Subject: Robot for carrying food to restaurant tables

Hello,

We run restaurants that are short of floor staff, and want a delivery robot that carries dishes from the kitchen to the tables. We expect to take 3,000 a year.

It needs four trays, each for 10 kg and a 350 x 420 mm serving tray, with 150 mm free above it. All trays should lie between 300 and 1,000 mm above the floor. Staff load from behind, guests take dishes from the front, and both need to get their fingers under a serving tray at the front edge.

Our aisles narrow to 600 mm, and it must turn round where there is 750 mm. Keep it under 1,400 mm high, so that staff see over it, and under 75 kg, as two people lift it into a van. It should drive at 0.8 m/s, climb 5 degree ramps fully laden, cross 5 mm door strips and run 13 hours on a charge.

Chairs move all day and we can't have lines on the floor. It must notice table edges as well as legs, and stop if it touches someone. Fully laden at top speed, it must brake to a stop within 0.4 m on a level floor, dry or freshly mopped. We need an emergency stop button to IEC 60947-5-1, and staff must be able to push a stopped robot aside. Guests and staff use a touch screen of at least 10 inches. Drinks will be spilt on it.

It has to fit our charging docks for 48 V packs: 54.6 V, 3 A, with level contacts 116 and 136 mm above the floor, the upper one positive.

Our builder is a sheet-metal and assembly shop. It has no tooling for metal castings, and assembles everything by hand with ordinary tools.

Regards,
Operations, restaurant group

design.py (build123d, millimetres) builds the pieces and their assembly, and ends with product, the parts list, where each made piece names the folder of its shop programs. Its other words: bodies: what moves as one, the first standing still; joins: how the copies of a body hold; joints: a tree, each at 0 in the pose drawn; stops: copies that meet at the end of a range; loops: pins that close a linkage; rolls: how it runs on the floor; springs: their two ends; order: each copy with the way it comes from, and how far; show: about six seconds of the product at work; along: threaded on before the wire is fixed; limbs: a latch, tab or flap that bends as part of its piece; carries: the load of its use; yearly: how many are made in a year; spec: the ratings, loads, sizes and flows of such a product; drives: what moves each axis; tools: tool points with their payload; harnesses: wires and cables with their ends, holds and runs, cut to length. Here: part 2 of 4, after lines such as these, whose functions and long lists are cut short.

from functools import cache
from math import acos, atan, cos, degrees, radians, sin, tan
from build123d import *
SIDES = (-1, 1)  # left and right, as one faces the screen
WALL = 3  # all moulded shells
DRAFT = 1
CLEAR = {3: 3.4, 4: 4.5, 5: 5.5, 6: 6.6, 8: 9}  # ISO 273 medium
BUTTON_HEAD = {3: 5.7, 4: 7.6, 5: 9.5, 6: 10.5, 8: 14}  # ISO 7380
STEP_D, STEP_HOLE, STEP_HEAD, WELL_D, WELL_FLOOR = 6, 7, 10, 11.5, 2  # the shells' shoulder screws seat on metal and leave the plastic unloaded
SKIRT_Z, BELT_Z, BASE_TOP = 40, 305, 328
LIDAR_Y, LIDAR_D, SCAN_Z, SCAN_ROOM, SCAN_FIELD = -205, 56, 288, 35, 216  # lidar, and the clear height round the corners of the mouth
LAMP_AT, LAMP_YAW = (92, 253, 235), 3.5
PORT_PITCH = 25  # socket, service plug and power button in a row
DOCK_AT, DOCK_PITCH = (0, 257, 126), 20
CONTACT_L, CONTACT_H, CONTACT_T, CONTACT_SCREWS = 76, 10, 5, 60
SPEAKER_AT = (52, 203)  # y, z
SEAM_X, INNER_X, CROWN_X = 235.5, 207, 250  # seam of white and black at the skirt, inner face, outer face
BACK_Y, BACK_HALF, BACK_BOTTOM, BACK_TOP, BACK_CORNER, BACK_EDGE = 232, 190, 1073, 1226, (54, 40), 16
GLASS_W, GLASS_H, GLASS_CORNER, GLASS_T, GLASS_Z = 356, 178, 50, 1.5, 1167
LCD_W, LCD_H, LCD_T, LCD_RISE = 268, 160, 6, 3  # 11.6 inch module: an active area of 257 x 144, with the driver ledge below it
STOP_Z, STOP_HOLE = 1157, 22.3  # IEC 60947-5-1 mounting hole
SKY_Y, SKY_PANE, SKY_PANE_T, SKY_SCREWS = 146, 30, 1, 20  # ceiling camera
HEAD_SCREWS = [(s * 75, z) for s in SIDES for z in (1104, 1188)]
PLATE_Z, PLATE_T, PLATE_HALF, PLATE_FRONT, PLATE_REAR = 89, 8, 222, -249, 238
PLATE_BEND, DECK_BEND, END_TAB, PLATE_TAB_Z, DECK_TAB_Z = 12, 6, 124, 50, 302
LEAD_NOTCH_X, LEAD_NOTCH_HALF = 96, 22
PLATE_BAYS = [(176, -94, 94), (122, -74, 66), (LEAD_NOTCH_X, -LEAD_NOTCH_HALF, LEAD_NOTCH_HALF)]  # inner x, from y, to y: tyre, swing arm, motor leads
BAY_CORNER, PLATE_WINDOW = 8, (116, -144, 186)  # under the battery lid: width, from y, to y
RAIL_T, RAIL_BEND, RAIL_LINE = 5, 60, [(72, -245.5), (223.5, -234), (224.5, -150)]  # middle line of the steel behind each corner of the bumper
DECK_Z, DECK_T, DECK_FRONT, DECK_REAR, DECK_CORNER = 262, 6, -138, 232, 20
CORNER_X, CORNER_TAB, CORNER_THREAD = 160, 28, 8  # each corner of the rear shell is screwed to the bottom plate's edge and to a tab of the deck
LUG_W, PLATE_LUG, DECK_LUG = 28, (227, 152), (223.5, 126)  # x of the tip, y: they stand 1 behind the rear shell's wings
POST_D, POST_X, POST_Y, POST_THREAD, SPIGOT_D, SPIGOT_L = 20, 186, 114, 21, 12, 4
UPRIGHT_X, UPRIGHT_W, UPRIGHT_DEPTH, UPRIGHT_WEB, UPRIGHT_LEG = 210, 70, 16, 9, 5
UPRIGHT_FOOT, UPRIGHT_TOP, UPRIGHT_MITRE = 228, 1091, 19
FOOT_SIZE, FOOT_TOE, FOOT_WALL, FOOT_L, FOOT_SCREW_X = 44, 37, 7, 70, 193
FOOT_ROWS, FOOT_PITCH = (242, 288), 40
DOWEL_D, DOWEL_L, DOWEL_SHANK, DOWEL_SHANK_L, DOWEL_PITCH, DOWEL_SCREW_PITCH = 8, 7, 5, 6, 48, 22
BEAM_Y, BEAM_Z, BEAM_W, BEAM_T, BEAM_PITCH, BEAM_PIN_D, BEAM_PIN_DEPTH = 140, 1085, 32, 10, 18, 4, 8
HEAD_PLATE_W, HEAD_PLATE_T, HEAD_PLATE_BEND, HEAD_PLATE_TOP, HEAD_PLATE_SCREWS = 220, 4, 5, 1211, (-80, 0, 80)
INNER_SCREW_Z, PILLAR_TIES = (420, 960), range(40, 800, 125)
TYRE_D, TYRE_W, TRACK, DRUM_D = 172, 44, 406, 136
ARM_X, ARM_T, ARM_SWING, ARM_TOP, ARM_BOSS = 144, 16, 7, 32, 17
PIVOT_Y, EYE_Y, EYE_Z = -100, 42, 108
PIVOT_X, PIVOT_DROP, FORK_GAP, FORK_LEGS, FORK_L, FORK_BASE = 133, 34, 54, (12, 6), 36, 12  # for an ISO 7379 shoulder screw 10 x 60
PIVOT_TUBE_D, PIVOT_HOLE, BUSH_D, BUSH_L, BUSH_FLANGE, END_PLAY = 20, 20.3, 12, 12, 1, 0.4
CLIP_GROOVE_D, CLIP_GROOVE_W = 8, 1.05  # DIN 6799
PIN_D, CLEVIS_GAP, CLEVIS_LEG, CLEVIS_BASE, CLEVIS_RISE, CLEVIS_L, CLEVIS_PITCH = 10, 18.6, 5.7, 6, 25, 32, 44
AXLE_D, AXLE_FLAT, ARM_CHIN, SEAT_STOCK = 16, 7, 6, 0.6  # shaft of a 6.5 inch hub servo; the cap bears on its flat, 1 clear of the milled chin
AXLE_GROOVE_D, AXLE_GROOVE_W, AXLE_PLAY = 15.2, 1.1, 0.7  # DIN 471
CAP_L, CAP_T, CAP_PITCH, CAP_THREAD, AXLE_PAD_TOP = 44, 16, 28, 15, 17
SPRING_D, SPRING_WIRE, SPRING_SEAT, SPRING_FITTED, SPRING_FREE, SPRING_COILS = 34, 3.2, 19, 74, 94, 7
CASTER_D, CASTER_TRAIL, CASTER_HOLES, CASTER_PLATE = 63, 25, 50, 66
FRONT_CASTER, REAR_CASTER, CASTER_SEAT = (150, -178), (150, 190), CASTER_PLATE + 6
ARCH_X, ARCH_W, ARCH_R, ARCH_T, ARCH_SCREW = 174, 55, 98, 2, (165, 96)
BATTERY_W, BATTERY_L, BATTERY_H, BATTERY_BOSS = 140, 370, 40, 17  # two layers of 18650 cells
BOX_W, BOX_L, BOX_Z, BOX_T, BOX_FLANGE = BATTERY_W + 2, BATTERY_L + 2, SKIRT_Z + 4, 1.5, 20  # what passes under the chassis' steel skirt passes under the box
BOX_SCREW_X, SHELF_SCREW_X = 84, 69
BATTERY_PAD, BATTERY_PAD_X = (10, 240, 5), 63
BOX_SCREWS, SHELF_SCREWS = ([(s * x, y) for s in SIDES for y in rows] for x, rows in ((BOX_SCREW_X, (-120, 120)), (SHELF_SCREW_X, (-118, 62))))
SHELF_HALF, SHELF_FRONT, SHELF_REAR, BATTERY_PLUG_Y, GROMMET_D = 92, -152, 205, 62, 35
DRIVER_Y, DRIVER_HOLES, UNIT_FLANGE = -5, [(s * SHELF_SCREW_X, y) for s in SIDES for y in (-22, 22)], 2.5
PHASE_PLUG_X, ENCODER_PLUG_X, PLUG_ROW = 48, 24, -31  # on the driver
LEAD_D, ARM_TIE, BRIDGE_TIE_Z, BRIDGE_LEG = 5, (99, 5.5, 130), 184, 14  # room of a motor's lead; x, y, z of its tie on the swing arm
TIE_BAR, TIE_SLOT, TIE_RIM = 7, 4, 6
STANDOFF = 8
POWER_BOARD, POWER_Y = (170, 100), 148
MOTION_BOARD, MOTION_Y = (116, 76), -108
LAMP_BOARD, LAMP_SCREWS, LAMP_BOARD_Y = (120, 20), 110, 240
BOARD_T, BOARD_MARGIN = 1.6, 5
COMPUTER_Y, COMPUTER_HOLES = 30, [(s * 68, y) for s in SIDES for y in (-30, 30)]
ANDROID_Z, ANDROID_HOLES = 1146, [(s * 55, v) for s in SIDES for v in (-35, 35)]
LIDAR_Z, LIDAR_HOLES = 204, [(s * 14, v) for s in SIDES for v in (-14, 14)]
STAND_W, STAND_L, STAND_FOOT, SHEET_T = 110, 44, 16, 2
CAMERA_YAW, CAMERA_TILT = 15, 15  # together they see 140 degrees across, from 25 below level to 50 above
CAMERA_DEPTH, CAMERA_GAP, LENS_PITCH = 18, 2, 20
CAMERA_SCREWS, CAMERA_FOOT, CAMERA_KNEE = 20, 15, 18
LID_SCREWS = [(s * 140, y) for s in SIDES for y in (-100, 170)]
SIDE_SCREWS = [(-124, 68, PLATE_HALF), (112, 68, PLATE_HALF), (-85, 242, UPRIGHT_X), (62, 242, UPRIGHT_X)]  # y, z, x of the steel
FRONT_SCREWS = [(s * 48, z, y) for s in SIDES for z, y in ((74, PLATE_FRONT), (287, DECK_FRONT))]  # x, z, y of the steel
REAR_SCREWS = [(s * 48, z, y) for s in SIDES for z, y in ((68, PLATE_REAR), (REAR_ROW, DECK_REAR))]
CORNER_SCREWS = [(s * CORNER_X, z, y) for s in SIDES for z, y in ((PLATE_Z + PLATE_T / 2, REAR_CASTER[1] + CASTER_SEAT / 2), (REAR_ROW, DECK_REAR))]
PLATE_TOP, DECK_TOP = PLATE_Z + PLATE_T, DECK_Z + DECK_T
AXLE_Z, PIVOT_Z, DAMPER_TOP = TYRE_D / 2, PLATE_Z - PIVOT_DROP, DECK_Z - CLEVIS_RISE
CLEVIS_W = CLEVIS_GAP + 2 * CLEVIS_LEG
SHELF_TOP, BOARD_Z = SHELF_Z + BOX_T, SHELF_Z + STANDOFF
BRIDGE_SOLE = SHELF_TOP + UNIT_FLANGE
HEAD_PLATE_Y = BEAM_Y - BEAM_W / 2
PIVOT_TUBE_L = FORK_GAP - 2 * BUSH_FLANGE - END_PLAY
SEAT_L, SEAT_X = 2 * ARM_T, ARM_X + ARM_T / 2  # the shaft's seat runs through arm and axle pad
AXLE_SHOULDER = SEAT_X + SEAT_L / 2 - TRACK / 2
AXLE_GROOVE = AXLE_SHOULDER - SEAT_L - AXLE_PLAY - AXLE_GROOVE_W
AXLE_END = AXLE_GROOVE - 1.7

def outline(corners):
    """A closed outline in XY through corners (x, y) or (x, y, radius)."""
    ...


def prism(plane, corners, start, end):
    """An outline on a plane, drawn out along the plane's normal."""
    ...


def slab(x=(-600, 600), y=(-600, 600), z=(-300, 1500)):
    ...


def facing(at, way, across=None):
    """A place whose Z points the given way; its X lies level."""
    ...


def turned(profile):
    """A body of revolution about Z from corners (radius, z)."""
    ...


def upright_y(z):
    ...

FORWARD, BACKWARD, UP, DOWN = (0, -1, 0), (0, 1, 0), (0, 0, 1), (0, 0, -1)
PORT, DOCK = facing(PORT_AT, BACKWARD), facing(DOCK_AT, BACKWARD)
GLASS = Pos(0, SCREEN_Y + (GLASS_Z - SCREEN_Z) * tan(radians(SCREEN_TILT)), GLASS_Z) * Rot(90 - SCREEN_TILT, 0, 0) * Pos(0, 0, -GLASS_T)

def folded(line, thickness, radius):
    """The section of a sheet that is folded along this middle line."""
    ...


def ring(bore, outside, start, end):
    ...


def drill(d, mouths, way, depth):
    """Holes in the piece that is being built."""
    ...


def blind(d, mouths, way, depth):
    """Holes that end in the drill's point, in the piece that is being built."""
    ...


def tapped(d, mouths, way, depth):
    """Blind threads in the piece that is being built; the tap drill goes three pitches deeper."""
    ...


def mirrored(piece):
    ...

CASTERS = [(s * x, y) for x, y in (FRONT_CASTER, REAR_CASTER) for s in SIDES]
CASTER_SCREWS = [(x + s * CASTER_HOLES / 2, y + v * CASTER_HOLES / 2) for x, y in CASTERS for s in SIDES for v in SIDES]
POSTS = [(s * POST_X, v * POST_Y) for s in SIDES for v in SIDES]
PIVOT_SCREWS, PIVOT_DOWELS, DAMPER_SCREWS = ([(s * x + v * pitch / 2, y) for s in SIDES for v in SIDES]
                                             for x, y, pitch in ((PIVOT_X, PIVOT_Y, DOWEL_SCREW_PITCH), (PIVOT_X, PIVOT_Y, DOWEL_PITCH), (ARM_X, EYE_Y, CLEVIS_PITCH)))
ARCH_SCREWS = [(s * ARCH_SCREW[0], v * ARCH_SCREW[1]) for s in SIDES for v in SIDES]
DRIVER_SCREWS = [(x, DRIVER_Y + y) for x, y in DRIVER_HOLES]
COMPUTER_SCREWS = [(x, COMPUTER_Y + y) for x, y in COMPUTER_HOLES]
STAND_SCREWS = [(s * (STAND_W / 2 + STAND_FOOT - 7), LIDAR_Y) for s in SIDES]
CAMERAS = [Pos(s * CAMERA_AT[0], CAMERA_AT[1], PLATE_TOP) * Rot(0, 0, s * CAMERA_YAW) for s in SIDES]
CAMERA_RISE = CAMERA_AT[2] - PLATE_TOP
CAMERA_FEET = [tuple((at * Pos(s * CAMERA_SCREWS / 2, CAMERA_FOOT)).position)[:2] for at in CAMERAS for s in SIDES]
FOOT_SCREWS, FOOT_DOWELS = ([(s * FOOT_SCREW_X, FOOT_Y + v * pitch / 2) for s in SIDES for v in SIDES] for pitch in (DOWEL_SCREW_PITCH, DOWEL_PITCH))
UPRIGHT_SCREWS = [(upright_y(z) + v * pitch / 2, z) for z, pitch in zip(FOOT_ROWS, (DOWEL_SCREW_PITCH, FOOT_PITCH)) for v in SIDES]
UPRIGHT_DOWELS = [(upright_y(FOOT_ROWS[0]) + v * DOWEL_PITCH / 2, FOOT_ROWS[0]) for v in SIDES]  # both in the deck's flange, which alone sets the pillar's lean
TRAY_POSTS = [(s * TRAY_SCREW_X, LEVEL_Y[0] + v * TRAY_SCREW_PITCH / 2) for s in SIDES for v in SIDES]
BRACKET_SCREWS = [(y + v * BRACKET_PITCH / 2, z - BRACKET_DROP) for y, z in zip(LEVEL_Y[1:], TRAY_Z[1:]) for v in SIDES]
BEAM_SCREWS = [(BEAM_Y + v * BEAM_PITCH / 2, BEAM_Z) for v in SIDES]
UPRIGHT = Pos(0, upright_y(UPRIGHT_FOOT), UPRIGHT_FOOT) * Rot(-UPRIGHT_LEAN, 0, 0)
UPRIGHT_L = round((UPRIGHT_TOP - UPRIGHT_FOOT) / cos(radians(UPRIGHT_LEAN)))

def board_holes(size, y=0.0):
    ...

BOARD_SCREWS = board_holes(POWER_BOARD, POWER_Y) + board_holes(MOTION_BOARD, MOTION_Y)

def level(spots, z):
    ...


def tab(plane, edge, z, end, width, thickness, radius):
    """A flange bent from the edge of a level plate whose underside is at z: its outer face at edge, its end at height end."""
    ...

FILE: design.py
def make_bottom_plate():
    """Its front tab and the rails under its wings back the whole bumper, and guard the battery."""
    fold = PLATE_T + PLATE_BEND + 1
    half, front, rear = PLATE_HALF - fold, PLATE_FRONT + fold, PLATE_REAR - fold
    (x0, y0), (x1, y1), (x2, y2) = RAIL_LINE
    skin = RAIL_T / 2
    right = [(x0, front, 4), (x0, y0 - skin, 2), (x1 + skin, y1 - skin, RAIL_BEND + RAIL_T), (x2 + skin, y2, 2), (half, y2, 4), (half, rear, 35)]
    width, window_front, window_rear = PLATE_WINDOW
    with BuildPart() as plate:
        with BuildSketch(Plane.XY.offset(PLATE_Z)):
            add(Face(outline(right + [(-x, y, r) for x, y, r in right[::-1]])))
            with Locations(CASTERS[2:]):
                RectangleRounded(CASTER_SEAT, CASTER_SEAT, BAY_CORNER)
            with Locations((0, PLATE_LUG[1])):
                RectangleRounded(2 * PLATE_LUG[0], LUG_W, BAY_CORNER)
            with Locations((0, (window_front + window_rear) / 2)):
                RectangleRounded(width, window_rear - window_front, BAY_CORNER, mode=Mode.SUBTRACT)
            for x, start, end in PLATE_BAYS:
                with Locations([(s * PLATE_HALF, (start + end) / 2) for s in SIDES]):
                    RectangleRounded(2 * (PLATE_HALF - x), end - start, BAY_CORNER, mode=Mode.SUBTRACT)
        extrude(amount=PLATE_T)
        add([tab(Plane.YZ, edge, PLATE_Z, SKIRT_Z, END_TAB, PLATE_T, PLATE_BEND) for edge in (PLATE_FRONT, PLATE_REAR)])
        add([tab(Plane.XZ.offset(-y), s * x, PLATE_Z, PLATE_TAB_Z, 28, PLATE_T, PLATE_BEND) for s in SIDES for y, _, x in SIDE_SCREWS[:2]])
        drill(SPIGOT_D, level(POSTS, PLATE_TOP), DOWN, PLATE_T)
        drill(DOWEL_D, level(PIVOT_DOWELS, PLATE_TOP), DOWN, PLATE_T)
        drill(CLEAR[6], level(PIVOT_SCREWS, PLATE_TOP), DOWN, PLATE_T)
        drill(6, level(CASTER_SCREWS, PLATE_TOP), DOWN, PLATE_T)
        drill(5, level(BOX_SCREWS, PLATE_TOP), DOWN, PLATE_T)
        drill(CLEAR[4], level(STAND_SCREWS, PLATE_TOP), DOWN, PLATE_T)
        drill(4, level(SHELF_SCREWS + DRIVER_SCREWS + CAMERA_FEET + ARCH_SCREWS, PLATE_TOP), DOWN, PLATE_T)
        drill(4, [(x, y, z) for x, z, y in FRONT_SCREWS[::2]], BACKWARD, PLATE_T)
        drill(4, [(x, y, z) for x, z, y in REAR_SCREWS[::2]], FORWARD, PLATE_T)
        tapped(4, [(x, y, z) for x, z, y in CORNER_SCREWS[::2]], FORWARD, CORNER_THREAD)
        for s in SIDES:
            drill(4, [(s * x, y, z) for y, z, x in SIDE_SCREWS[:2]], (-s, 0, 0), PLATE_T)
    return plate.part


def make_bumper_rail():
    """About its half height; the left one is the right one turned over."""
    with BuildPart() as rail:
        with BuildSketch():
            add(folded(RAIL_LINE, RAIL_T, RAIL_BEND))
        extrude(amount=(PLATE_Z - SKIRT_Z) / 2, both=True)
    return rail.part


def make_deck():
    """Carries the pillars, and keeps spills off the boards."""
    fold = DECK_T + DECK_BEND + 1
    half = UPRIGHT_X - fold
    with BuildPart() as deck:
        with BuildSketch(Plane.XY.offset(DECK_Z)):
            add(Face(outline([(-half, DECK_FRONT + fold, 5), (half, DECK_FRONT + fold, 5), (half, DECK_REAR - fold, DECK_CORNER), (-half, DECK_REAR - fold, DECK_CORNER)])))
            with Locations((0, DECK_LUG[1])):
                RectangleRounded(2 * DECK_LUG[0], LUG_W, BAY_CORNER)
        extrude(amount=DECK_T)
        add([tab(Plane.YZ, edge, DECK_Z, DECK_TAB_Z, END_TAB, DECK_T, DECK_BEND) for edge in (DECK_FRONT, DECK_REAR)])
        add([tab(Plane.YZ.offset(s * CORNER_X), DECK_REAR, DECK_Z, DECK_TAB_Z, CORNER_TAB, DECK_T, DECK_BEND) for s in SIDES])
        add([tab(Plane.XZ, s * UPRIGHT_X, DECK_Z, UPRIGHT_FOOT, 200, DECK_T, DECK_BEND) for s in SIDES])
        drill(SPIGOT_D, level(POSTS, DECK_TOP), DOWN, DECK_T)
        drill(CLEAR[6], level(FOOT_SCREWS, DECK_TOP), DOWN, DECK_T)
        drill(DOWEL_SHANK, level(FOOT_DOWELS, DECK_TOP), DOWN, DECK_T)
        drill(6, level(DAMPER_SCREWS, DECK_TOP), DOWN, DECK_T)
        drill(4, level(COMPUTER_SCREWS + LID_SCREWS + TRAY_POSTS, DECK_TOP), DOWN, DECK_T)
        drill(4, [(x, y, z) for x, z, y in FRONT_SCREWS[1::2]], BACKWARD, DECK_T)
        drill(4, [(x, y, z) for x, z, y in (REAR_SCREWS + CORNER_SCREWS)[1::2]], FORWARD, DECK_T)
        for s in SIDES:
            drill(4, [(s * x, y, z) for y, z, x in SIDE_SCREWS[2:]], (-s, 0, 0), DECK_T)
            drill(6, [(s * UPRIGHT_X, y, z) for y, z in UPRIGHT_SCREWS[:2]], (-s, 0, 0), DECK_T)
            drill(DOWEL_SHANK, [(s * UPRIGHT_X, y, z) for y, z in UPRIGHT_DOWELS], (-s, 0, 0), DECK_T)
    return deck.part


POST_L, SPIGOT_R = DECK_Z - PLATE_TOP, SPIGOT_D / 2 - 0.05
POST_END = [(SPIGOT_R - 0.8, -SPIGOT_L), (SPIGOT_R, 0.8 - SPIGOT_L), (SPIGOT_R, 0), (POST_D / 2 - 0.5, 0), (POST_D / 2, 0.5)]


def make_post():
    """Its spigots locate the deck over the bottom plate."""
    with BuildPart() as post:
        add(turned([(0, -SPIGOT_L), *POST_END, *((r, POST_L - z) for r, z in POST_END[::-1]), (0, POST_L + SPIGOT_L)]))
        tapped(8, [(0, 0, -SPIGOT_L)], UP, POST_THREAD)
        tapped(8, [(0, 0, POST_L + SPIGOT_L)], DOWN, POST_THREAD)
    return post.part


# Extruded gusset, from the corner between deck and upright
FOOT_SECTION = [(0, 0, 1), (0, FOOT_SIZE, 1), (-FOOT_WALL - 1, FOOT_SIZE, 2), (-FOOT_TOE, FOOT_WALL + 1, 2), (-FOOT_TOE, 0, 1)]
FOOT_VOID = [(-FOOT_WALL, FOOT_WALL, 2), (-FOOT_WALL, FOOT_SIZE - 5, 2), (5 - FOOT_TOE, FOOT_WALL, 2)]


def make_pillar_foot():
    with BuildPart() as foot:
        with BuildSketch(Plane.XZ):
            add(Face(outline(FOOT_SECTION), [outline(FOOT_VOID)]))
        extrude(amount=FOOT_L / 2, both=True)
        for d, pitch in ((6, DOWEL_SCREW_PITCH), (DOWEL_D, DOWEL_PITCH)):
            drill(d, [(FOOT_SCREW_X - UPRIGHT_X, v * pitch / 2, 0) for v in SIDES], UP, FOOT_WALL)
        drill(6, [(0, v * FOOT_PITCH / 2, FOOT_ROWS[1] - DECK_TOP) for v in SIDES], (-1, 0, 0), FOOT_WALL)
    return foot.part


def upright_section(side):
    half = [(0, UPRIGHT_W / 2, 0.5), (UPRIGHT_DEPTH, UPRIGHT_W / 2, 1), (UPRIGHT_DEPTH, UPRIGHT_W / 2 - UPRIGHT_LEG, 1), (UPRIGHT_WEB, UPRIGHT_W / 2 - UPRIGHT_LEG, 1)]
    return [(side * x, y, r) for x, y, r in half + [(x, -y, r) for x, y, r in half[::-1]]]


@cache
def make_right_upright():
    on_web = lambda spots: [(UPRIGHT.inverse() * Pos(0, y, z)).position for y, z in spots]
    with BuildPart() as upright:
        extrude(Face(outline(upright_section(1))), UPRIGHT_L + 20, dir=UP)
        split(bisect_by=Plane(Pos(0, 0, UPRIGHT_L) * Rot(UPRIGHT_MITRE, 0, 0)), keep=Keep.BOTTOM)
        for d, spots in ((CLEAR[6], UPRIGHT_SCREWS), (CLEAR[5], BEAM_SCREWS), (BEAM_PIN_D + 0.2, [(BEAM_Y, BEAM_Z)]), (6, BRACKET_SCREWS),
                         (4, [(upright_y(z), z) for z in INNER_SCREW_Z]), (DOWEL_D, UPRIGHT_DOWELS)):
            drill(d, on_web(spots), (1, 0, 0), UPRIGHT_WEB)
    return upright.part


def make_left_upright():
    return mirrored(make_right_upright())


def make_head_beam():
    with BuildPart() as beam:
        Box(2 * UPRIGHT_X, BEAM_W, BEAM_T)
        for s in SIDES:
            tapped(5, [(s * UPRIGHT_X, v * BEAM_PITCH / 2, 0) for v in SIDES], (-s, 0, 0), 13)
            blind(BEAM_PIN_D, [(s * UPRIGHT_X, 0, 0)], (-s, 0, 0), BEAM_PIN_DEPTH)
        tapped(4, [(x, -BEAM_W / 2, 0) for x in HEAD_PLATE_SCREWS], BACKWARD, 10)
    return beam.part


def make_head_plate():
    """Carries the interface board, and the ceiling camera on its flange; the head shell is screwed to it."""
    front, fold = HEAD_PLATE_Y - HEAD_PLATE_T, HEAD_PLATE_TOP - HEAD_PLATE_T - HEAD_PLATE_BEND - 1
    web, flange = front + HEAD_PLATE_T / 2, HEAD_PLATE_TOP - HEAD_PLATE_T / 2
    with BuildPart() as plate:
        with BuildSketch(Plane.XZ.offset(-HEAD_PLATE_Y)), Locations((0, (BEAM_Z - 7 + fold) / 2)):
            RectangleRounded(HEAD_PLATE_W, fold - BEAM_Z + 7, 10)
        extrude(amount=HEAD_PLATE_T)
        with BuildSketch(Plane.YZ):
            add(folded([(web, fold), (web, flange), (SKY_Y + 18, flange)], HEAD_PLATE_T, HEAD_PLATE_BEND))
        extrude(amount=22, both=True)
        drill(CLEAR[4], [(x, front, BEAM_Z) for x in HEAD_PLATE_SCREWS], BACKWARD, HEAD_PLATE_T)
        drill(4, [(x, front, z) for x, z in HEAD_SCREWS], BACKWARD, HEAD_PLATE_T)
        drill(4.2, [(x, front, ANDROID_Z + z) for x, z in ANDROID_HOLES], BACKWARD, HEAD_PLATE_T)
        drill(CLEAR[3], [(s * SKY_SCREWS / 2, SKY_Y, HEAD_PLATE_TOP) for s in SIDES], DOWN, HEAD_PLATE_T)
    return plate.part


def make_battery_box():
    """Hangs under the bottom plate, so that the pack comes out downward."""
    side, rim, floor = (BOX_W + BOX_T) / 2, PLATE_Z - BOX_T / 2, BOX_Z + BOX_T / 2
    with BuildPart() as box:
        with BuildSketch(Plane.XZ):
            add(folded([(-side - BOX_FLANGE, rim), (-side, rim), (-side, floor), (side, floor), (side, rim), (side + BOX_FLANGE, rim)], BOX_T, BOX_T))
        extrude(amount=BOX_L / 2 - BOX_T - 1, both=True)
        add([tab(Plane.YZ, v * (BOX_L / 2 + BOX_T), BOX_Z, BOX_Z + BATTERY_H, BOX_W - 10, BOX_T, BOX_T) for v in SIDES])
        drill(CLEAR[5], level(BOX_SCREWS, PLATE_Z), DOWN, BOX_T)
    return box.part


def make_battery_lid():
    with BuildPart() as lid:
        with BuildSketch():
            with Locations((0, (SHELF_FRONT + SHELF_REAR) / 2)):
                RectangleRounded(2 * SHELF_HALF, SHELF_REAR - SHELF_FRONT, 8)
            with Locations((0, BATTERY_PLUG_Y)):
                Circle(GROMMET_D / 2, mode=Mode.SUBTRACT)
            with Locations(SHELF_SCREWS + DRIVER_SCREWS):
                Circle(CLEAR[4] / 2, mode=Mode.SUBTRACT)
            with Locations(BOARD_SCREWS):
                Circle(2.1, mode=Mode.SUBTRACT)
        extrude(amount=BOX_T)
    return lid.part


def make_lidar_stand():
    """Screwed on from below into clinch nuts: for service it slides out forward with the front shell."""
    side, top, toe = (STAND_W - SHEET_T) / 2, LIDAR_Z - PLATE_TOP - SHEET_T / 2, STAND_W / 2 + STAND_FOOT
    with BuildPart() as stand:
        with BuildSketch(Plane.XZ):
            add(folded([(-toe, SHEET_T / 2), (-side, SHEET_T / 2), (-side, top), (side, top), (side, SHEET_T / 2), (toe, SHEET_T / 2)], SHEET_T, SHEET_T))
        extrude(amount=STAND_L / 2, both=True)
        drill(CLEAR[3], level(LIDAR_HOLES, LIDAR_Z - PLATE_TOP), DOWN, SHEET_T)
        drill(5.4, [(x, 0, 0) for x, _ in STAND_SCREWS], UP, SHEET_T)
    return stand.part


CAMERA_SEAT = Pos(0, 0, CAMERA_RISE) * Rot(-CAMERA_TILT, 0, 0)


def make_camera_bracket():
    top, knee = (tuple((CAMERA_SEAT * Pos(0, SHEET_T / 2, z)).position)[1:] for z in (9, -CAMERA_KNEE))
    with BuildPart() as bracket:
        with BuildSketch(Plane.YZ):
            add(folded([top, knee, (knee[0], SHEET_T / 2), (CAMERA_FOOT + 8, SHEET_T / 2)], SHEET_T, SHEET_T))
        extrude(amount=CAMERA_SCREWS / 2 + 5, both=True)
        fillet(bracket.edges().filter_by(GeomType.LINE).filter_by(lambda e: abs(e.length - SHEET_T) < 0.01), 3)
        drill(CLEAR[3], [(s * CAMERA_SCREWS / 2, 0, CAMERA_RISE) for s in SIDES], Plane(CAMERA_SEAT).y_dir, SHEET_T)
        drill(CLEAR[4], [(s * CAMERA_SCREWS / 2, CAMERA_FOOT, 0) for s in SIDES], UP, SHEET_T)
    return bracket.part


def arch_body(wall=0.0):
    """The room of a drive wheel above the bottom plate, from the inner wall's foot outward."""
    radius, skin = ARCH_R - wall, 7
    with BuildPart() as body:
        add(Solid.make_cylinder(radius, ARCH_W + wall, Plane((0, 0, -5), x_dir=DOWN, z_dir=(1, 0, 0))))
        split(bisect_by=Plane((wall + 0.1, 0, 0), z_dir=(1, 0, -tan(radians(DRAFT)))))
        split(bisect_by=Plane.XY.offset(-wall))
        fillet(body.edges().filter_by(GeomType.ELLIPSE), skin - wall)
    return body.part.solid()


def axle_way():
    return prism(Plane.YZ, [(-33, -1), (33, -1), (24, 24, 16), (-24, 24, 16)], -1, 5)


def make_wheel_arch():
    """Keeps what the tyre throws up away from the boards; the side cover closes it outward."""
    x, y = ARCH_SCREW[0] - ARCH_X, ARCH_SCREW[1]
    with BuildPart() as arch:
        with BuildSketch(), Locations([(x + 10, v * y) for v in SIDES]):
            RectangleRounded(34, 14, 4)
        extrude(amount=WELL_FLOOR)
        add(arch_body())
        add(arch_body(ARCH_T), mode=Mode.SUBTRACT)
        add(axle_way(), mode=Mode.SUBTRACT)
        drill(STEP_HOLE, [(x, v * y, 0) for v in SIDES], UP, WELL_FLOOR)
    return arch.part


# ---------------------------------------------------------------- suspension


def lead_in(at):
    """The countersink at which a pin enters along X."""
    add(facing(at, (1, 0, 0)) * Solid.make_cone(PIN_D / 2 + 0.5, PIN_D / 2 - 0.5, 1), mode=Mode.SUBTRACT)


def clevis_section():
    half = [(CLEVIS_PITCH / 2 + 7, 0, 0.5), (CLEVIS_PITCH / 2 + 7, CLEVIS_BASE, 1), (CLEVIS_W / 2, CLEVIS_BASE, 1),
            (CLEVIS_W / 2, CLEVIS_RISE + 10, 1), (CLEVIS_GAP / 2, CLEVIS_RISE + 10, 3), (CLEVIS_GAP / 2, CLEVIS_BASE, 1)]
    return half + [(-x, z, r) for x, z, r in half[::-1]]


def make_clevis():
    with BuildPart() as clevis:
        with BuildSketch(Plane.XZ):
            add(Face(outline(clevis_section())))
        extrude(amount=CLEVIS_L / 2, both=True)
        drill(PIN_D, [(-CLEVIS_W / 2, 0, CLEVIS_RISE)], (1, 0, 0), CLEVIS_W)
        lead_in((-CLEVIS_W / 2, 0, CLEVIS_RISE))
        drill(CLEAR[6], [(s * CLEVIS_PITCH / 2, 0, 0) for s in SIDES], UP, CLEVIS_BASE)
    return clevis.part


# The pivot's fork, from its outer leg, which has the eye, to its inner leg, which has the thread
FORK_EYE, FORK_BACK, FORK_TOP = -FORK_GAP / 2 - FORK_LEGS[1], FORK_GAP / 2 + FORK_LEGS[0], PIVOT_DROP + 12
FORK_SECTION = [(FORK_EYE, 0, 0.5), (FORK_BACK, 0, 0.5), (FORK_BACK, FORK_TOP, 1), (FORK_GAP / 2, FORK_TOP, 3), (FORK_GAP / 2, FORK_BASE, 2),
                (-FORK_GAP / 2, FORK_BASE, 2), (-FORK_GAP / 2, FORK_TOP, 3), (FORK_EYE, FORK_TOP, 1)]
FORK_DOWELS, FORK_DOWEL_DEPTH = [(s * DOWEL_PITCH / 2, 0, 0) for s in SIDES], DOWEL_SHANK_L + 2


def make_pivot_fork():
    """Hangs under the bottom plate on two dowels, which set the drive wheel's direction; its screws come from above."""
    with BuildPart() as fork:
        with BuildSketch(Plane.XZ):
            add(Face(outline(FORK_SECTION)))
        extrude(amount=FORK_L / 2, both=True)
        drill(PIN_D, [(FORK_EYE, 0, PIVOT_DROP)], (1, 0, 0), FORK_LEGS[1])
        lead_in((FORK_EYE, 0, PIVOT_DROP))
        drill(8, [(FORK_GAP / 2, 0, PIVOT_DROP)], (1, 0, 0), FORK_LEGS[0])
        drill(6, [(s * DOWEL_SCREW_PITCH / 2, 0, 0) for s in SIDES], UP, FORK_BASE)
        blind(DOWEL_SHANK, FORK_DOWELS, UP, FORK_DOWEL_DEPTH)
    return fork.part


# Swing arm and axle pad as they are cut, about the axle
ARM_PIVOT, ARM_EYE, RAW_CHIN, CHIN_FRONT = (PIVOT_Y, PIVOT_Z - AXLE_Z), (EYE_Y, EYE_Z - AXLE_Z), -ARM_CHIN - SEAT_STOCK, -CAP_L / 2 - 2
ARM_OUTLINE = [(-28, RAW_CHIN, 6), (28, RAW_CHIN, 3), (28, 6, 6), (EYE_Y + 11, 12, 9), (EYE_Y + 11, ARM_TOP, 10), (-26, ARM_TOP, 20), (-78, ARM_PIVOT[1] + ARM_BOSS, 16),
               (PIVOT_Y - ARM_BOSS, ARM_PIVOT[1] + ARM_BOSS, 14), (PIVOT_Y - ARM_BOSS, ARM_PIVOT[1] - ARM_BOSS, 14), (-70, ARM_PIVOT[1] - ARM_BOSS, 30)]
AXLE_PAD_OUTLINE = [(-CAP_L / 2, RAW_CHIN, 2), (CAP_L / 2, RAW_CHIN, 2), (CAP_L / 2, AXLE_PAD_TOP, 5), (-CAP_L / 2, AXLE_PAD_TOP, 5)]
CAP_HOLES = [(s * CAP_PITCH / 2, -ARM_CHIN, ARM_T / 2) for s in SIDES]
LEAD_BRACKET_HOLES = [(s * ARM_TIE[1], ARM_TOP, ARM_T / 2) for s in SIDES]
LEAD_BRACKET_THREAD = 8


def seat_blank(corners, stock=0.0):
    """A plate with the seat of the motor's shaft, which is open downward; without stock, seat and chin are milled."""
    with BuildPart() as blank:
        with BuildSketch():
            add(Face(outline(corners)))
            with Locations((0, -AXLE_D / 2)):
                SlotCenterToCenter(AXLE_D, AXLE_D - 2 * stock, 90, mode=Mode.SUBTRACT)
        extrude(amount=ARM_T)
        if not stock:
            add(slab(x=(CHIN_FRONT, 100), y=(-100, -ARM_CHIN)), mode=Mode.SUBTRACT)
    return blank.part


def make_swing_arm():
    with BuildPart() as arm:
        add(seat_blank(ARM_OUTLINE))
        drill(PIVOT_HOLE, level([ARM_PIVOT], 0), UP, ARM_T)
        drill(PIN_D, level([ARM_EYE], 0), UP, ARM_T)
        tapped(6, CAP_HOLES, BACKWARD, CAP_THREAD)
        tapped(4, LEAD_BRACKET_HOLES, FORWARD, LEAD_BRACKET_THREAD)
    return arm.part


def make_axle_pad():
    """Welded to the arm's outer face, it carries the shaft's seat on toward the wheel."""
    with BuildPart() as pad:
        add(seat_blank(AXLE_PAD_OUTLINE))
        tapped(6, CAP_HOLES, BACKWARD, CAP_THREAD)
    return pad.part


def make_pivot_tube():
    with BuildPart() as tube:
        Cylinder(PIVOT_TUBE_D / 2, PIVOT_TUBE_L)
        chamfer(tube.edges().filter_by(GeomType.CIRCLE), 0.5)
        Hole(BUSH_D / 2)
        chamfer(tube.edges(Select.LAST).filter_by(GeomType.CIRCLE), 0.5)
    return tube.part


CAP_SCREWS = [(s * ARM_T / 2, v * CAP_PITCH / 2) for s in SIDES for v in SIDES]


def make_axle_cap():
    with BuildPart() as cap:
        with BuildSketch():
            RectangleRounded(SEAT_L, CAP_L, 4)
        extrude(amount=-CAP_T)
        drill(CLEAR[6], level(CAP_SCREWS, 0), DOWN, CAP_T)
    return cap.part


def make_lead_bracket():
    """On top of the swing arm: both leads of the motor are tied to its tab, so that they don't flex at the shaft's mouth."""
    x, y, z = ARM_TIE
    web, tie_z, half = x + (LEAD_D + SHEET_T) / 2 - ARM_X, z - AXLE_Z - ARM_TOP, y + TIE_BAR / 2 + 3
    with BuildPart() as bracket:
        with BuildSketch(Plane.XZ):
            add(folded([(ARM_T / 2, SHEET_T / 2), (web, SHEET_T / 2), (web, tie_z + TIE_RIM)], SHEET_T, SHEET_T))
        extrude(amount=half, both=True)
        fillet(bracket.edges().filter_by(GeomType.LINE).filter_by(lambda e: abs(e.length - SHEET_T) < 0.01), 2)
        with BuildSketch(Plane.YZ.offset(web)), Locations((0, tie_z)), GridLocations(TIE_BAR + TIE_SLOT, 0, 3, 1):
            RectangleRounded(TIE_SLOT, TIE_SLOT, 1)
        extrude(amount=SHEET_T, both=True, mode=Mode.SUBTRACT)
        drill(CLEAR[4], [(0, s * y, 0) for s in SIDES], UP, SHEET_T)
    return bracket.part


def make_lead_bridge():
    """Stands over the driver on its front screws: each motor lead is tied to it straight above its plug."""
    web, sole, top = DRIVER_Y + PLUG_ROW - (LEAD_D + SHEET_T) / 2, BRIDGE_SOLE, BRIDGE_TIE_Z + TIE_RIM
    with BuildPart() as bridge:
        with BuildSketch(Plane.YZ):
            add(folded([(DRIVER_SCREWS[0][1] + 7, sole + SHEET_T / 2), (web, sole + SHEET_T / 2), (web, top)], SHEET_T, SHEET_T))
        extrude(amount=SHELF_SCREW_X + BRIDGE_LEG / 2, both=True)
        with BuildSketch(Plane.XZ), Locations((0, sole)):
            RectangleRounded(2 * SHELF_SCREW_X - BRIDGE_LEG, 2 * (top - BRIDGE_LEG - sole), 6)
        extrude(amount=100, mode=Mode.SUBTRACT)
        fillet(bridge.edges().filter_by(Axis.Y).group_by(Axis.Z)[-1] + bridge.edges().filter_by(Axis.Z).group_by(Axis.Y)[-1], 3)
        with BuildSketch(Plane.XZ), Locations([(s * x, BRIDGE_TIE_Z) for s in SIDES for x in (PHASE_PLUG_X, ENCODER_PLUG_X)]), GridLocations(TIE_BAR + TIE_SLOT, 0, 2, 1):
            RectangleRounded(TIE_SLOT, TIE_SLOT, 1)
        extrude(amount=100, mode=Mode.SUBTRACT)
        drill(CLEAR[4], level(DRIVER_SCREWS[::2], sole), UP, SHEET_T)
    return bridge.part


PIN_R, PIN_GROOVE = PIN_D / 2 - 0.02, CLEVIS_W + 0.4
PIN_PROFILE = [(0, -2), (7, -2), (7, 0), (PIN_R, 0), (PIN_R, PIN_GROOVE + 3.3), (PIN_R - 0.5, PIN_GROOVE + 3.8), (0, PIN_GROOVE + 3.8)]


def make_pivot_pin():
    with BuildPart() as pin:
        add(turned(PIN_PROFILE))
        add(ring(CLIP_GROOVE_D, PIN_D + 2, PIN_GROOVE, PIN_GROOVE + CLIP_GROOVE_W), mode=Mode.SUBTRACT)
    return pin.part


def make_spring():
    with BuildPart() as spring:
        add(ring(SPRING_D - 2 * SPRING_WIRE, SPRING_D, 0, SPRING_FITTED))
    return spring.part


# ---------------------------------------------------------------- bought units, pads, contacts and boards

STANDING = (Align.CENTER, Align.CENTER, Align.MIN)
DAMPER_L = DAMPER_TOP - EYE_Z
BUMP, DROOP = (abs(DAMPER_L - (Vector(0, EYE_Y - PIVOT_Y, DAMPER_TOP - PIVOT_Z) - Vector(0, EYE_Y - PIVOT_Y, EYE_Z - PIVOT_Z).rotate(Axis.X, a)).length) for a in (ARM_SWING, -ARM_SWING))
BUFFER_H = 6
EYE_PASS_D = 24  # across the corners of the damper's upper eye, so that the M26 x 1.5 collar passes over it
TUBE_END = SPRING_SEAT + BUFFER_H + BUMP
REBOUND_SEAT = TUBE_END + 5 + DROOP

# Sockets of the bought units, in their own coordinates: plug, middle of the mouth, way out
SOCKET_SIZES = {"XT60": (16, 8.6, 8), "USB-A": (13, 5.5, 12), "USB-C": (9, 3.4, 7), "RJ45": (11.9, 6.9, 13), "MR30": (12.1, 5.9, 6), "Micro-Fit 2x4": (13.3, 7.3, 6), "JST XH 2": (7.8, 6, 5), "JST XH 3": (10.2, 6, 5),
                "JST PH 3": (8.2, 4.8, 4.5), "JST PH 4": (10.2, 4.8, 4.5), "DF13 2x10": (15, 4.6, 3.5), "U.FL": (1.4, 1.4, 0.8)}
BATTERY_SOCKETS = {"pack": ("XT60", (0, BATTERY_PLUG_Y, BATTERY_H + BATTERY_BOSS), UP)}
DRIVER_SOCKETS = {"left": ("MR30", (-PHASE_PLUG_X, PLUG_ROW, 33), UP), "right": ("MR30", (PHASE_PLUG_X, PLUG_ROW, 33), UP), "supply": ("XT60", (-44, 28, 33), UP), "can": ("JST XH 3", (0, PLUG_ROW, 33), UP),
                  "left encoder": ("Micro-Fit 2x4", (-ENCODER_PLUG_X, PLUG_ROW, 33), UP), "right encoder": ("Micro-Fit 2x4", (ENCODER_PLUG_X, PLUG_ROW, 33), UP), "logic": ("JST PH 3", (44, 28, 33), UP)}
COMPUTER_SOCKETS = {"left": ("USB-A", (-42, -42, -15), FORWARD), "lidar": ("USB-A", (-14, -42, -15), FORWARD), "right": ("USB-A", (14, -42, -15), FORWARD), "net": ("RJ45", (44, -42, -15), FORWARD),
                    "supply": ("JST XH 2", (45, 42, -15), BACKWARD), "service": ("USB-A", (12, 42, -15), BACKWARD), "sound": ("JST PH 4", (-30, 42, -15), BACKWARD), "serial": ("JST PH 3", (0, -34, -26), DOWN)}
ANDROID_SOCKETS = {"net": ("RJ45", (60, -20, 9), (1, 0, 0)), "supply": ("JST XH 2", (-60, -20, 6), (-1, 0, 0)), "camera": ("JST PH 4", (0, 33, 8), UP), "panel": ("DF13 2x10", (0, -30, 7), UP),
                   "aerial": ("U.FL", (54, 24, 3), UP)}
LIDAR_SOCKETS = {"usb": ("USB-C", (0, 30, 12), BACKWARD)}
DEPTH_SOCKETS = {"usb": ("USB-C", (25, 0, 0), BACKWARD)}
SKY_SOCKETS = {"usb": ("JST PH 4", (0, -15, 8), FORWARD)}
LCD_SOCKETS = {"panel": ("DF13 2x10", (60, -30, -LCD_T - 5), DOWN)}
SERVICE_SOCKETS = {"usb": ("USB-C", (0, 0, -20), DOWN)}


def sockets(table):
    """Cuts the mouths of a unit's sockets."""
    for plug, at, out in table.values():
        with Locations(facing(at, out)):
            Box(*SOCKET_SIZES[plug], align=(Align.CENTER, Align.CENTER, Align.MAX), mode=Mode.SUBTRACT)
            if plug == "XT60":
                with GridLocations(7.2, 0, 2, 1):
                    Cylinder(2.2, SOCKET_SIZES[plug][2], align=(Align.CENTER, Align.CENTER, Align.MAX))


def make_round(*bodies):
    with BuildPart() as piece:
        add(list(bodies))
    return piece.part


def make_stator():
    """The fixed part of the hub servo, with its shaft."""
    shaft = AXLE_D / 2 - 0.02
    with BuildPart() as stator:
        add(turned([(0, AXLE_END), (shaft - 0.5, AXLE_END), (shaft, AXLE_END + 0.5), (shaft, AXLE_SHOULDER), (10, AXLE_SHOULDER), (10, -16), (56, -16), (56, 16), (0, 16)]))
        add(slab(y=(-20, -AXLE_FLAT), z=(AXLE_GROOVE, AXLE_SHOULDER)), mode=Mode.SUBTRACT)
        add(ring(AXLE_GROOVE_D, AXLE_D + 2, AXLE_GROOVE, AXLE_GROOVE + AXLE_GROOVE_W), mode=Mode.SUBTRACT)
    return stator.part


def make_axle_clip():
    """Circlip DIN 471 16 x 1, fitted by the servo's maker ahead of the plugs: the seat lies between it and the shaft's shoulder."""
    with BuildPart() as clip:
        with BuildSketch():
            Circle(AXLE_GROOVE_D / 2 + 2.2)
            with Locations((0, -9.3)):
                RectangleRounded(10, 4, 1.5)
                Rectangle(2.5, 8, mode=Mode.SUBTRACT)
                with GridLocations(6.4, 0, 2, 1):
                    Circle(0.85, mode=Mode.SUBTRACT)
            Circle(AXLE_GROOVE_D / 2, mode=Mode.SUBTRACT)
        extrude(amount=1)
    return clip.part

def make_hub():
    """The turning part of the hub servo, with the screws of its cover."""
    rim = TYRE_W / 2
    with BuildPart() as hub:
        add(turned([(10.05, -rim - 5), (20, -rim - 5, 2), (24, -rim + 1), (DRUM_D / 2, -rim + 1), (DRUM_D / 2, rim - 1), (30, rim - 1), (22, rim + 3, 3), (0, rim + 3),
                    (0, 16.1), (56.5, 16.1), (56.5, -16.1), (10.05, -16.1)]))
        with Locations((0, 0, 1 - rim)), PolarLocations(DRUM_D / 2 - 6, 6):
            Cylinder(3.5, 3)
    return hub.part


def make_tyre():
    """Vulcanised on the hub by the servo's maker."""
    rim = TYRE_W / 2
    return make_round(turned([(DRUM_D / 2, -rim, 1), (TYRE_D / 2, -rim, 7), (TYRE_D / 2, rim, 7), (DRUM_D / 2, rim, 1)]))


def make_damper_tube():
    """About its upper eye."""
    end = TUBE_END - DAMPER_L
    with BuildPart() as tube:
        with BuildSketch(Plane.YZ):
            Circle(8.5)
            with Locations((0, -7.5)):
                Rectangle(14, 15)
            Circle(PIN_D / 2, mode=Mode.SUBTRACT)
        extrude(amount=CLEVIS_GAP / 2 - 0.2, both=True)
        Cylinder(EYE_PASS_D / 2, DAMPER_L, mode=Mode.INTERSECT)
        add(turned([(4.05, end), (13, end), (13, -14), (0, -14), (0, -18), (10, -18), (10, end + 5), (4.05, end + 5)]))
    return tube.part


def make_damper_rod():
    """About its fork's eye, with spring seat and piston."""
    piston = REBOUND_SEAT + BUFFER_H
    with BuildPart() as rod:
        with BuildSketch(Plane.YZ):
            add(Face(outline([(-9.5, -9.5, 9), (9.5, -9.5, 9), (9.5, SPRING_SEAT - 3), (-9.5, SPRING_SEAT - 3)])))
            Circle(PIN_D / 2, mode=Mode.SUBTRACT)
        extrude(amount=CLEVIS_W / 2, both=True)
        Box(ARM_T + 0.8, 30, 40, mode=Mode.SUBTRACT)
        add(turned([(0, SPRING_SEAT - 4), (18, SPRING_SEAT - 4), (18, SPRING_SEAT), (4, SPRING_SEAT), (4, piston), (9.95, piston), (9.95, piston + 8), (0, piston + 8)]))
    return rod.part


def make_preload_collar():
    with BuildPart() as collar:
        add(ring(26, 38, 0, 7))
        with Locations((0, 0, 2)), PolarLocations(19, 6):
            Box(4, 5, 5, align=STANDING, mode=Mode.SUBTRACT)
    return collar.part


def make_bush():
    return make_round(ring(PIN_D + 0.03, BUSH_D + 0.04, BUSH_FLANGE - BUSH_L, 0), ring(PIN_D + 0.03, 18, 0, BUSH_FLANGE))


def make_e_clip():
    with BuildPart() as clip:
        with BuildSketch():
            Circle(8)
            Circle(4, mode=Mode.SUBTRACT)
            with Locations((0, -6)):
                Rectangle(6.8, 12, mode=Mode.SUBTRACT)
        extrude(amount=1)
    return clip.part


def make_lidar_seal():
    """V-ring, stretched on the lidar, its lip on the plinth."""
    bore = LIDAR_D / 2 - 0.6
    return make_round(turned([(bore, 7), (bore, 2), (bore + 4.2, -0.6), (bore + 5, 0.6), (bore + 2, 3), (bore + 5, 3), (bore + 4, 7)]))


def make_grommet():
    return make_round(ring(GROMMET_D - 4, GROMMET_D + 6, -1.5, BOX_T + 1.5) - ring(GROMMET_D, GROMMET_D + 8, 0, BOX_T))


def make_dowel(diamond=False):
    """Stepped locating pin: its shank is pressed in up to the shoulder on z = 0, and its head slips into the mating part. A diamond head bears along Y only."""
    shank, head = DOWEL_SHANK / 2 + 0.01, DOWEL_D / 2 - 0.01
    with BuildPart() as pin:
        add(turned([(0, -DOWEL_SHANK_L), (shank - 0.3, -DOWEL_SHANK_L), (shank, 0.8 - DOWEL_SHANK_L), (shank, 0), (head, 0), (head, DOWEL_L - 2), (head - 0.8, DOWEL_L), (0, DOWEL_L)]))
        if diamond:
            with BuildSketch():
                Circle(DOWEL_D)
                Polygon((3.2, 0), (0, 6), (-3.2, 0), (0, -6), mode=Mode.SUBTRACT)
            extrude(amount=DOWEL_L, mode=Mode.SUBTRACT)
    return pin.part


def make_spring_pin(d):
    """Slotted spring pin as fitted."""
    bore, outside = d * 5 / 16, d / 2 + 0.04
    with BuildPart() as pin:
        add(turned([(bore, 0), (outside - d / 16, 0), (outside, 1.5), (outside, 12.5), (outside - d / 16, 14), (bore, 14)]))
        add(slab(x=(0, d), y=(-0.4, 0.4)), mode=Mode.SUBTRACT)
    return pin.part


def make_edge_guard(plate, grip, length):
    """Grips a plate's edge where a harness passes."""
    with BuildPart() as guard:
        with BuildSketch(Plane.XZ):
            with Locations((0, (grip - 1.5) / 2)):
                RectangleRounded(plate + 3, grip + 1.5, 1.4)
            with Locations((0, grip)):
                Rectangle(plate - 0.2, 2 * grip, mode=Mode.SUBTRACT)
        extrude(amount=length / 2, both=True)
    return guard.part


def make_caster_plate():
    with BuildPart() as plate:
        with BuildSketch(Plane.XY.offset(PLATE_Z)):
            RectangleRounded(CASTER_PLATE, CASTER_PLATE, 8)
            with GridLocations(CASTER_HOLES, CASTER_HOLES, 2, 2):
                Circle(CLEAR[6] / 2, mode=Mode.SUBTRACT)
        extrude(amount=-3)
        add(Pos(0, 0, PLATE_Z) * turned([(0, -3), (24, -3), (24, -9, 2), (6, -9), (6, -17.1), (10, -17.1), (10, -20), (0, -20)]))
    return plate.part


def make_caster_fork():
    crown, axle = PLATE_Z - 17, CASTER_D / 2
    with BuildPart() as fork:
        with BuildSketch(Plane.YZ):
            add(Face(outline([(-19, crown), (CASTER_TRAIL - 6, axle - 9, 8), (CASTER_TRAIL + 11, axle - 9, 8), (19, crown)])))
        extrude(amount=16, both=True)
        Box(27, 200, 200, mode=Mode.SUBTRACT)
        add(turned([(6.05, crown), (26, crown, 1), (26, crown + 7.95, 3), (6.05, crown + 7.95)]))
        with Locations((0, CASTER_TRAIL, axle)):
            Cylinder(4, 36, rotation=(0, 90, 0))
    return fork.part


def make_caster_wheel():
    half = [(4.05, 13.3), (9, 13.3), (10, 7), (22, 7), (23, 12), (CASTER_D / 2, 12, 5)]
    return make_round(turned(half + [(c[0], -c[1], *c[2:]) for c in half[::-1]]))


def make_battery():
    with BuildPart() as pack:
        Box(BATTERY_W, BATTERY_L, BATTERY_H, align=STANDING)
        fillet(pack.edges(), 3)
        with Locations((0, BATTERY_PLUG_Y, BATTERY_H)):
            Box(24, 14, BATTERY_BOSS, align=STANDING)
        sockets(BATTERY_SOCKETS)
    return pack.part


def make_battery_pad():
    with BuildPart() as pad:
        Box(*BATTERY_PAD, align=STANDING)  # squeezed by 30%
    return pad.part


def finned_unit(holes, width, depth, height, way, table):
    """A flanged aluminium case with fins on its free face."""
    with BuildPart() as case:
        with BuildSketch():
            RectangleRounded(width + 30, depth, 4)
            with Locations(holes):
                Circle(CLEAR[4] / 2, mode=Mode.SUBTRACT)
        extrude(amount=way * UNIT_FLANGE)
        with BuildSketch():
            RectangleRounded(width, depth, 3)
        extrude(amount=way * height)
        with BuildSketch(Plane.XY.offset(way * height)), GridLocations(7, 0, 9, 1):
            Rectangle(2, depth - 30)
        extrude(amount=way * 8)
        sockets(table)
    return case.part


def make_motor_driver():
    return finned_unit(DRIVER_HOLES, 120, 76, 33, 1, DRIVER_SOCKETS)


def make_computer():
    return finned_unit(COMPUTER_HOLES, 120, 84, 26, -1, COMPUTER_SOCKETS)


def make_interface_board():
    with BuildPart() as board:
        with BuildSketch():
            RectangleRounded(120, 80, 3)
            with Locations(ANDROID_HOLES):
                Circle(1.6, mode=Mode.SUBTRACT)
        extrude(amount=BOARD_T)
        for spot, size in (((50, -20), (20, 16, 15)), ((-55, -20), (10, 10, 9)), ((0, 33), (13, 7, 7)), ((0, -30), (18, 7, 6)), ((-36, 10), (14, 20, 2)), ((36, 14), (14, 14, 3)), ((0, 2), (38, 36, 4)), ((54, 24), (2, 2, 2))):
            with Locations((*spot, 1)):
                Box(*size, align=STANDING)
        with Locations((0, 2, 5)), GridLocations(6, 0, 7, 1):
            Box(2, 36, 8, align=STANDING)
        sockets(ANDROID_SOCKETS)
    return board.part


def make_lidar():
    with BuildPart() as lidar:
        add(Pos(0, 0, SCAN_Z - LIDAR_Z) * turned([(0, LIDAR_Z - SCAN_Z), (LIDAR_D / 2, LIDAR_Z - SCAN_Z), (LIDAR_D / 2, -20), (26.5, -19), (25, 10, 7), (0, 10)]))
        with Locations((0, 20)):
            Box(22, 20, 24, align=STANDING)
        drill(3, level(LIDAR_HOLES, 0), UP, 8)
        sockets(LIDAR_SOCKETS)
    return lidar.part


def make_depth_camera():
    """Its back on y = 0: two lenses and a projector."""
    with BuildPart() as camera:
        with BuildSketch(Plane.XZ):
            RectangleRounded(66, 20, 6)
        extrude(amount=CAMERA_DEPTH)
        drill(9, [(k * LENS_PITCH, -CAMERA_DEPTH, 0) for k in (-1, 0, 1)], BACKWARD, 1.5)
        drill(3, [(s * CAMERA_SCREWS / 2, 0, 0) for s in SIDES], FORWARD, 8)
        sockets(DEPTH_SOCKETS)
    return camera.part


def make_ceiling_camera():
    with BuildPart() as camera:
        with BuildSketch():
            RectangleRounded(30, 30, 3)
        extrude(amount=15)
        add(turned([(0, 15), (6, 15), (6, 26), (8, 27), (8, 32), (5, 32), (0, 33)]))
        drill(3, [(s * SKY_SCREWS / 2, 0, 0) for s in SIDES], UP, 8)
        sockets(SKY_SOCKETS)
    return camera.part


def make_cover_glass():
    with BuildPart() as glass:
        with BuildSketch():
            RectangleRounded(GLASS_W, GLASS_H, GLASS_CORNER)
        extrude(amount=GLASS_T)
    return glass.part


def make_display():
    with BuildPart() as panel:
        with BuildSketch():
            RectangleRounded(LCD_W, LCD_H, 1)
        extrude(amount=-LCD_T)
        with Locations((0, -30, -LCD_T - 5)):
            Box(170, 30, 5, align=STANDING)
        sockets(LCD_SOCKETS)
    return panel.part


def make_antenna():
    with BuildPart() as antenna:
        Box(46, 14, 1, align=STANDING)
    return antenna.part


def panel_unit(profile, tags, pitch, rows=1):
    """A round unit in a panel's hole: the panel's face on z = 0, rows of two tags behind."""
    with BuildPart() as unit:
        add(turned(profile))
        with Locations((0, 0, tags)), GridLocations(pitch, pitch, 2, rows):
            Box(0.8, 2.8, 7, align=STANDING)
    return unit.part


STOP_TAGS, BUTTON_TAGS, SOCKET_TAGS = -42, -28, -20


def make_stop_button():
    return panel_unit([(0, STOP_TAGS + 6), (10, STOP_TAGS + 6), (10, -14), (11, -14), (11, 0), (14.5, 0), (14.5, 5, 1), (10, 5), (10, 11), (19, 11, 1), (19, 20, 4), (0, 22)], STOP_TAGS, 10, rows=2)


def make_power_button():
    return panel_unit([(0, BUTTON_TAGS + 6), (7, BUTTON_TAGS + 6), (7, -12), (8, -12), (8, 0), (9.5, 0), (8.5, 2), (6.5, 2), (6.5, 3, 0.5), (0, 3)], BUTTON_TAGS, 7)


def make_charge_socket():
    return panel_unit([(0, SOCKET_TAGS + 6), (7, SOCKET_TAGS + 6), (7, -10), (8, -10), (8, 0), (9.5, 0), (9.5, 2), (8, 2), (8, 7), (6.4, 7), (6.4, -4), (0, -4)], SOCKET_TAGS, 7)


def make_service_socket():
    with BuildPart() as socket:
        add(turned([(0, -20), (6, -20), (6, 0), (8, 0), (8, 2, 0.8), (0, 2)]))
        sockets({**SERVICE_SOCKETS, "outside": ("USB-C", (0, 0, 2), UP)})
    return socket.part


def make_panel_nut(d):
    with BuildPart() as nut:
        with BuildSketch():
            RegularPolygon(d * 0.6, 6, major_radius=False, rotation=30)
            Circle(d / 2, mode=Mode.SUBTRACT)
        extrude(amount=-3)
    return nut.part


SPEAKER_DEPTH = 17


def make_speaker():
    return panel_unit([(0, 3), (6, 5), (17.5, 1), (17.5, 0), (20, 0), (20, 3), (12, 9), (12, SPEAKER_DEPTH), (0, SPEAKER_DEPTH)], SPEAKER_DEPTH - 1, 10)


def make_dock_contact():
    with BuildPart() as contact:
        with BuildSketch():
            SlotOverall(CONTACT_L, CONTACT_H)
            with GridLocations(CONTACT_SCREWS, 0, 2, 1):
                Circle(1.5, mode=Mode.SUBTRACT)
        extrude(amount=CONTACT_T)
    return contact.part


def bare_board(size, holes):
    with BuildPart() as board:
        with BuildSketch():
            Rectangle(*size)
            with Locations(holes):
                Circle(1.6, mode=Mode.SUBTRACT)
        extrude(amount=BOARD_T)
    return board.part


LAMP_HOLES = [(s * LAMP_SCREWS / 2, 0) for s in SIDES]


def make_power_board():
    return bare_board(POWER_BOARD, board_holes(POWER_BOARD))


def make_motion_board():
    return bare_board(MOTION_BOARD, board_holes(MOTION_BOARD))


def make_lamp_board():
    return bare_board(LAMP_BOARD, LAMP_HOLES)


def make_tie_mount():
    """The bundle lies along X, and the tie goes through the tunnel under its bridge."""
    with BuildPart() as mount:
        Box(12.5, 12.5, 1.2, align=STANDING)
        Box(8, 4, 4, align=STANDING)
        with Locations((0, 0, 1.2)):
            Box(4, 4, 1.6, align=STANDING, mode=Mode.SUBTRACT)
    return mount.part


def make_hexagon_post(length):
    """M4 spacer, male at its foot and female at its top."""
    with BuildPart() as post:
        with BuildSketch():
            RegularPolygon(4, 6, major_radius=False)
        extrude(amount=length)
        add(ring(0, 4, -6, 0))
        drill(4, [(0, 0, length)], DOWN, 10)
    return post.part


def make_shoulder_screw(d, thread_l, shoulder_d, shoulder_l, head_d, head_h):
    """Origin under the head, shank toward -z."""
    tip = -shoulder_l - thread_l
    with BuildPart() as screw:
        add(turned([(0, tip), (0.4 * d, tip), (d / 2, tip + 0.1 * d), (d / 2, -shoulder_l), (shoulder_d / 2, -shoulder_l), (shoulder_d / 2, 0), (head_d / 2, 0), (head_d / 2, head_h, 1), (0, head_h)]))
        with BuildSketch(Plane.XY.offset(head_h)):
            RegularPolygon(0.31 * d, 6, major_radius=False)
        extrude(amount=-d / 2, mode=Mode.SUBTRACT)
    return screw.part


def make_screw(kind, d, length):
    """Origin under the head (on top of a countersunk screw), shank toward -z."""
    heads = {"ISO7380": [(d / 2, 0), (BUTTON_HEAD.get(d, 0) / 2, 0), (BUTTON_HEAD.get(d, 0) / 2, 0.1 * d), (0.62 * d, 0.55 * d, 0.4 * d), (0, 0.55 * d)],
             "ISO4762": [(d / 2, 0), (0.75 * d + 0.5, 0), (0.75 * d + 0.5, d, 0.5), (0, d)],
             "ISO7380-2": [(d / 2, 0), (1.1 * d, 0), (1.1 * d, 0.19 * d), (0.85 * d, 0.19 * d), (0.55 * d, 0.55 * d, 0.4 * d), (0, 0.55 * d)],
             "ISO10642": [(d / 2, -0.62 * d), (1.12 * d, 0), (0, 0)],
             "TAPPING": [(d / 2, 0), (0.94 * d, 0), (0.94 * d, 0.8 * d, 0.35 * d), (0, 0.8 * d)]}
    point = (0.1 * d, 0.8 * d) if kind == "TAPPING" else (0.4 * d, 0.1 * d)
    with BuildPart() as screw:
        add(turned([(0, -length), (point[0], -length), (d / 2, point[1] - length), *heads[kind]]))
        with BuildSketch(Plane.XY.offset(heads[kind][-1][1])):
            if kind == "TAPPING":
                Rectangle(d, 0.2 * d)
                Rectangle(0.2 * d, d)
            else:
                RegularPolygon((0.4 if kind == "ISO4762" else 0.31) * d, 6, major_radius=False)
        extrude(amount=-0.4 * d, mode=Mode.SUBTRACT)
    return screw.part


# ---------------------------------------------------------------- places

NAMES, BOTH = {-1: "left", 1: "right"}, list(enumerate(SIDES, 1))
OUT = {s: (s, 0, 0) for s in SIDES}
HUBS = [facing((s * TRACK / 2, 0, AXLE_Z), OUT[s]) for s in SIDES]
PINS = [facing((s * (ARM_X - CLEVIS_W / 2), EYE_Y, z), OUT[s]) * Rot(0, 0, 180) for s in SIDES for z in (EYE_Z, DAMPER_TOP)]
CAPS = [Pos(s * SEAT_X, 0, AXLE_Z - AXLE_FLAT) for s in SIDES]
DOWELS = [*map(Pos, level(PIVOT_DOWELS, PLATE_Z)), *(facing(at, UP, BACKWARD) for at in level(FOOT_DOWELS, DECK_TOP)),
          *(facing((s * UPRIGHT_X, *at), OUT[s]) for s in SIDES for at in UPRIGHT_DOWELS)]  # round and diamond in turn
NOTCH_GUARD_L = 2 * (LEAD_NOTCH_HALF - BAY_CORNER)
BATTERY, DRIVER = Pos(0, 0, BOX_Z + BOX_T), Pos(0, DRIVER_Y, SHELF_TOP)
COMPUTER, LIDAR = Pos(0, COMPUTER_Y, DECK_Z), Pos(0, LIDAR_Y, LIDAR_Z)
DEPTH_CAMERAS = [at * CAMERA_SEAT for at in CAMERAS]
ANDROID = facing((0, HEAD_PLATE_Y - STANDOFF, ANDROID_Z), FORWARD)
SKY_CAMERA, DISPLAY = Pos(0, SKY_Y, HEAD_PLATE_TOP), GLASS * Pos(0, LCD_RISE)
STOP, ANTENNA = facing((0, BACK_Y, STOP_Z), BACKWARD), facing((85, BACK_Y - WALL, ANDROID_Z), FORWARD)
CHARGE, SERVICE, BUTTON = (PORT * Pos(k * PORT_PITCH, 0) for k in (-1, 0, 1))
CONTACTS = [DOCK * Pos(0, v * DOCK_PITCH / 2) for v in SIDES]
SPEAKERS = [facing((s * (CROWN_X - WALL), *SPEAKER_AT), OUT[-s]) for s in SIDES]
LAMP_BOARDS = [facing((s * LAMP_AT[0], LAMP_BOARD_Y - BOARD_T, LAMP_AT[2]), BACKWARD) for s in SIDES]
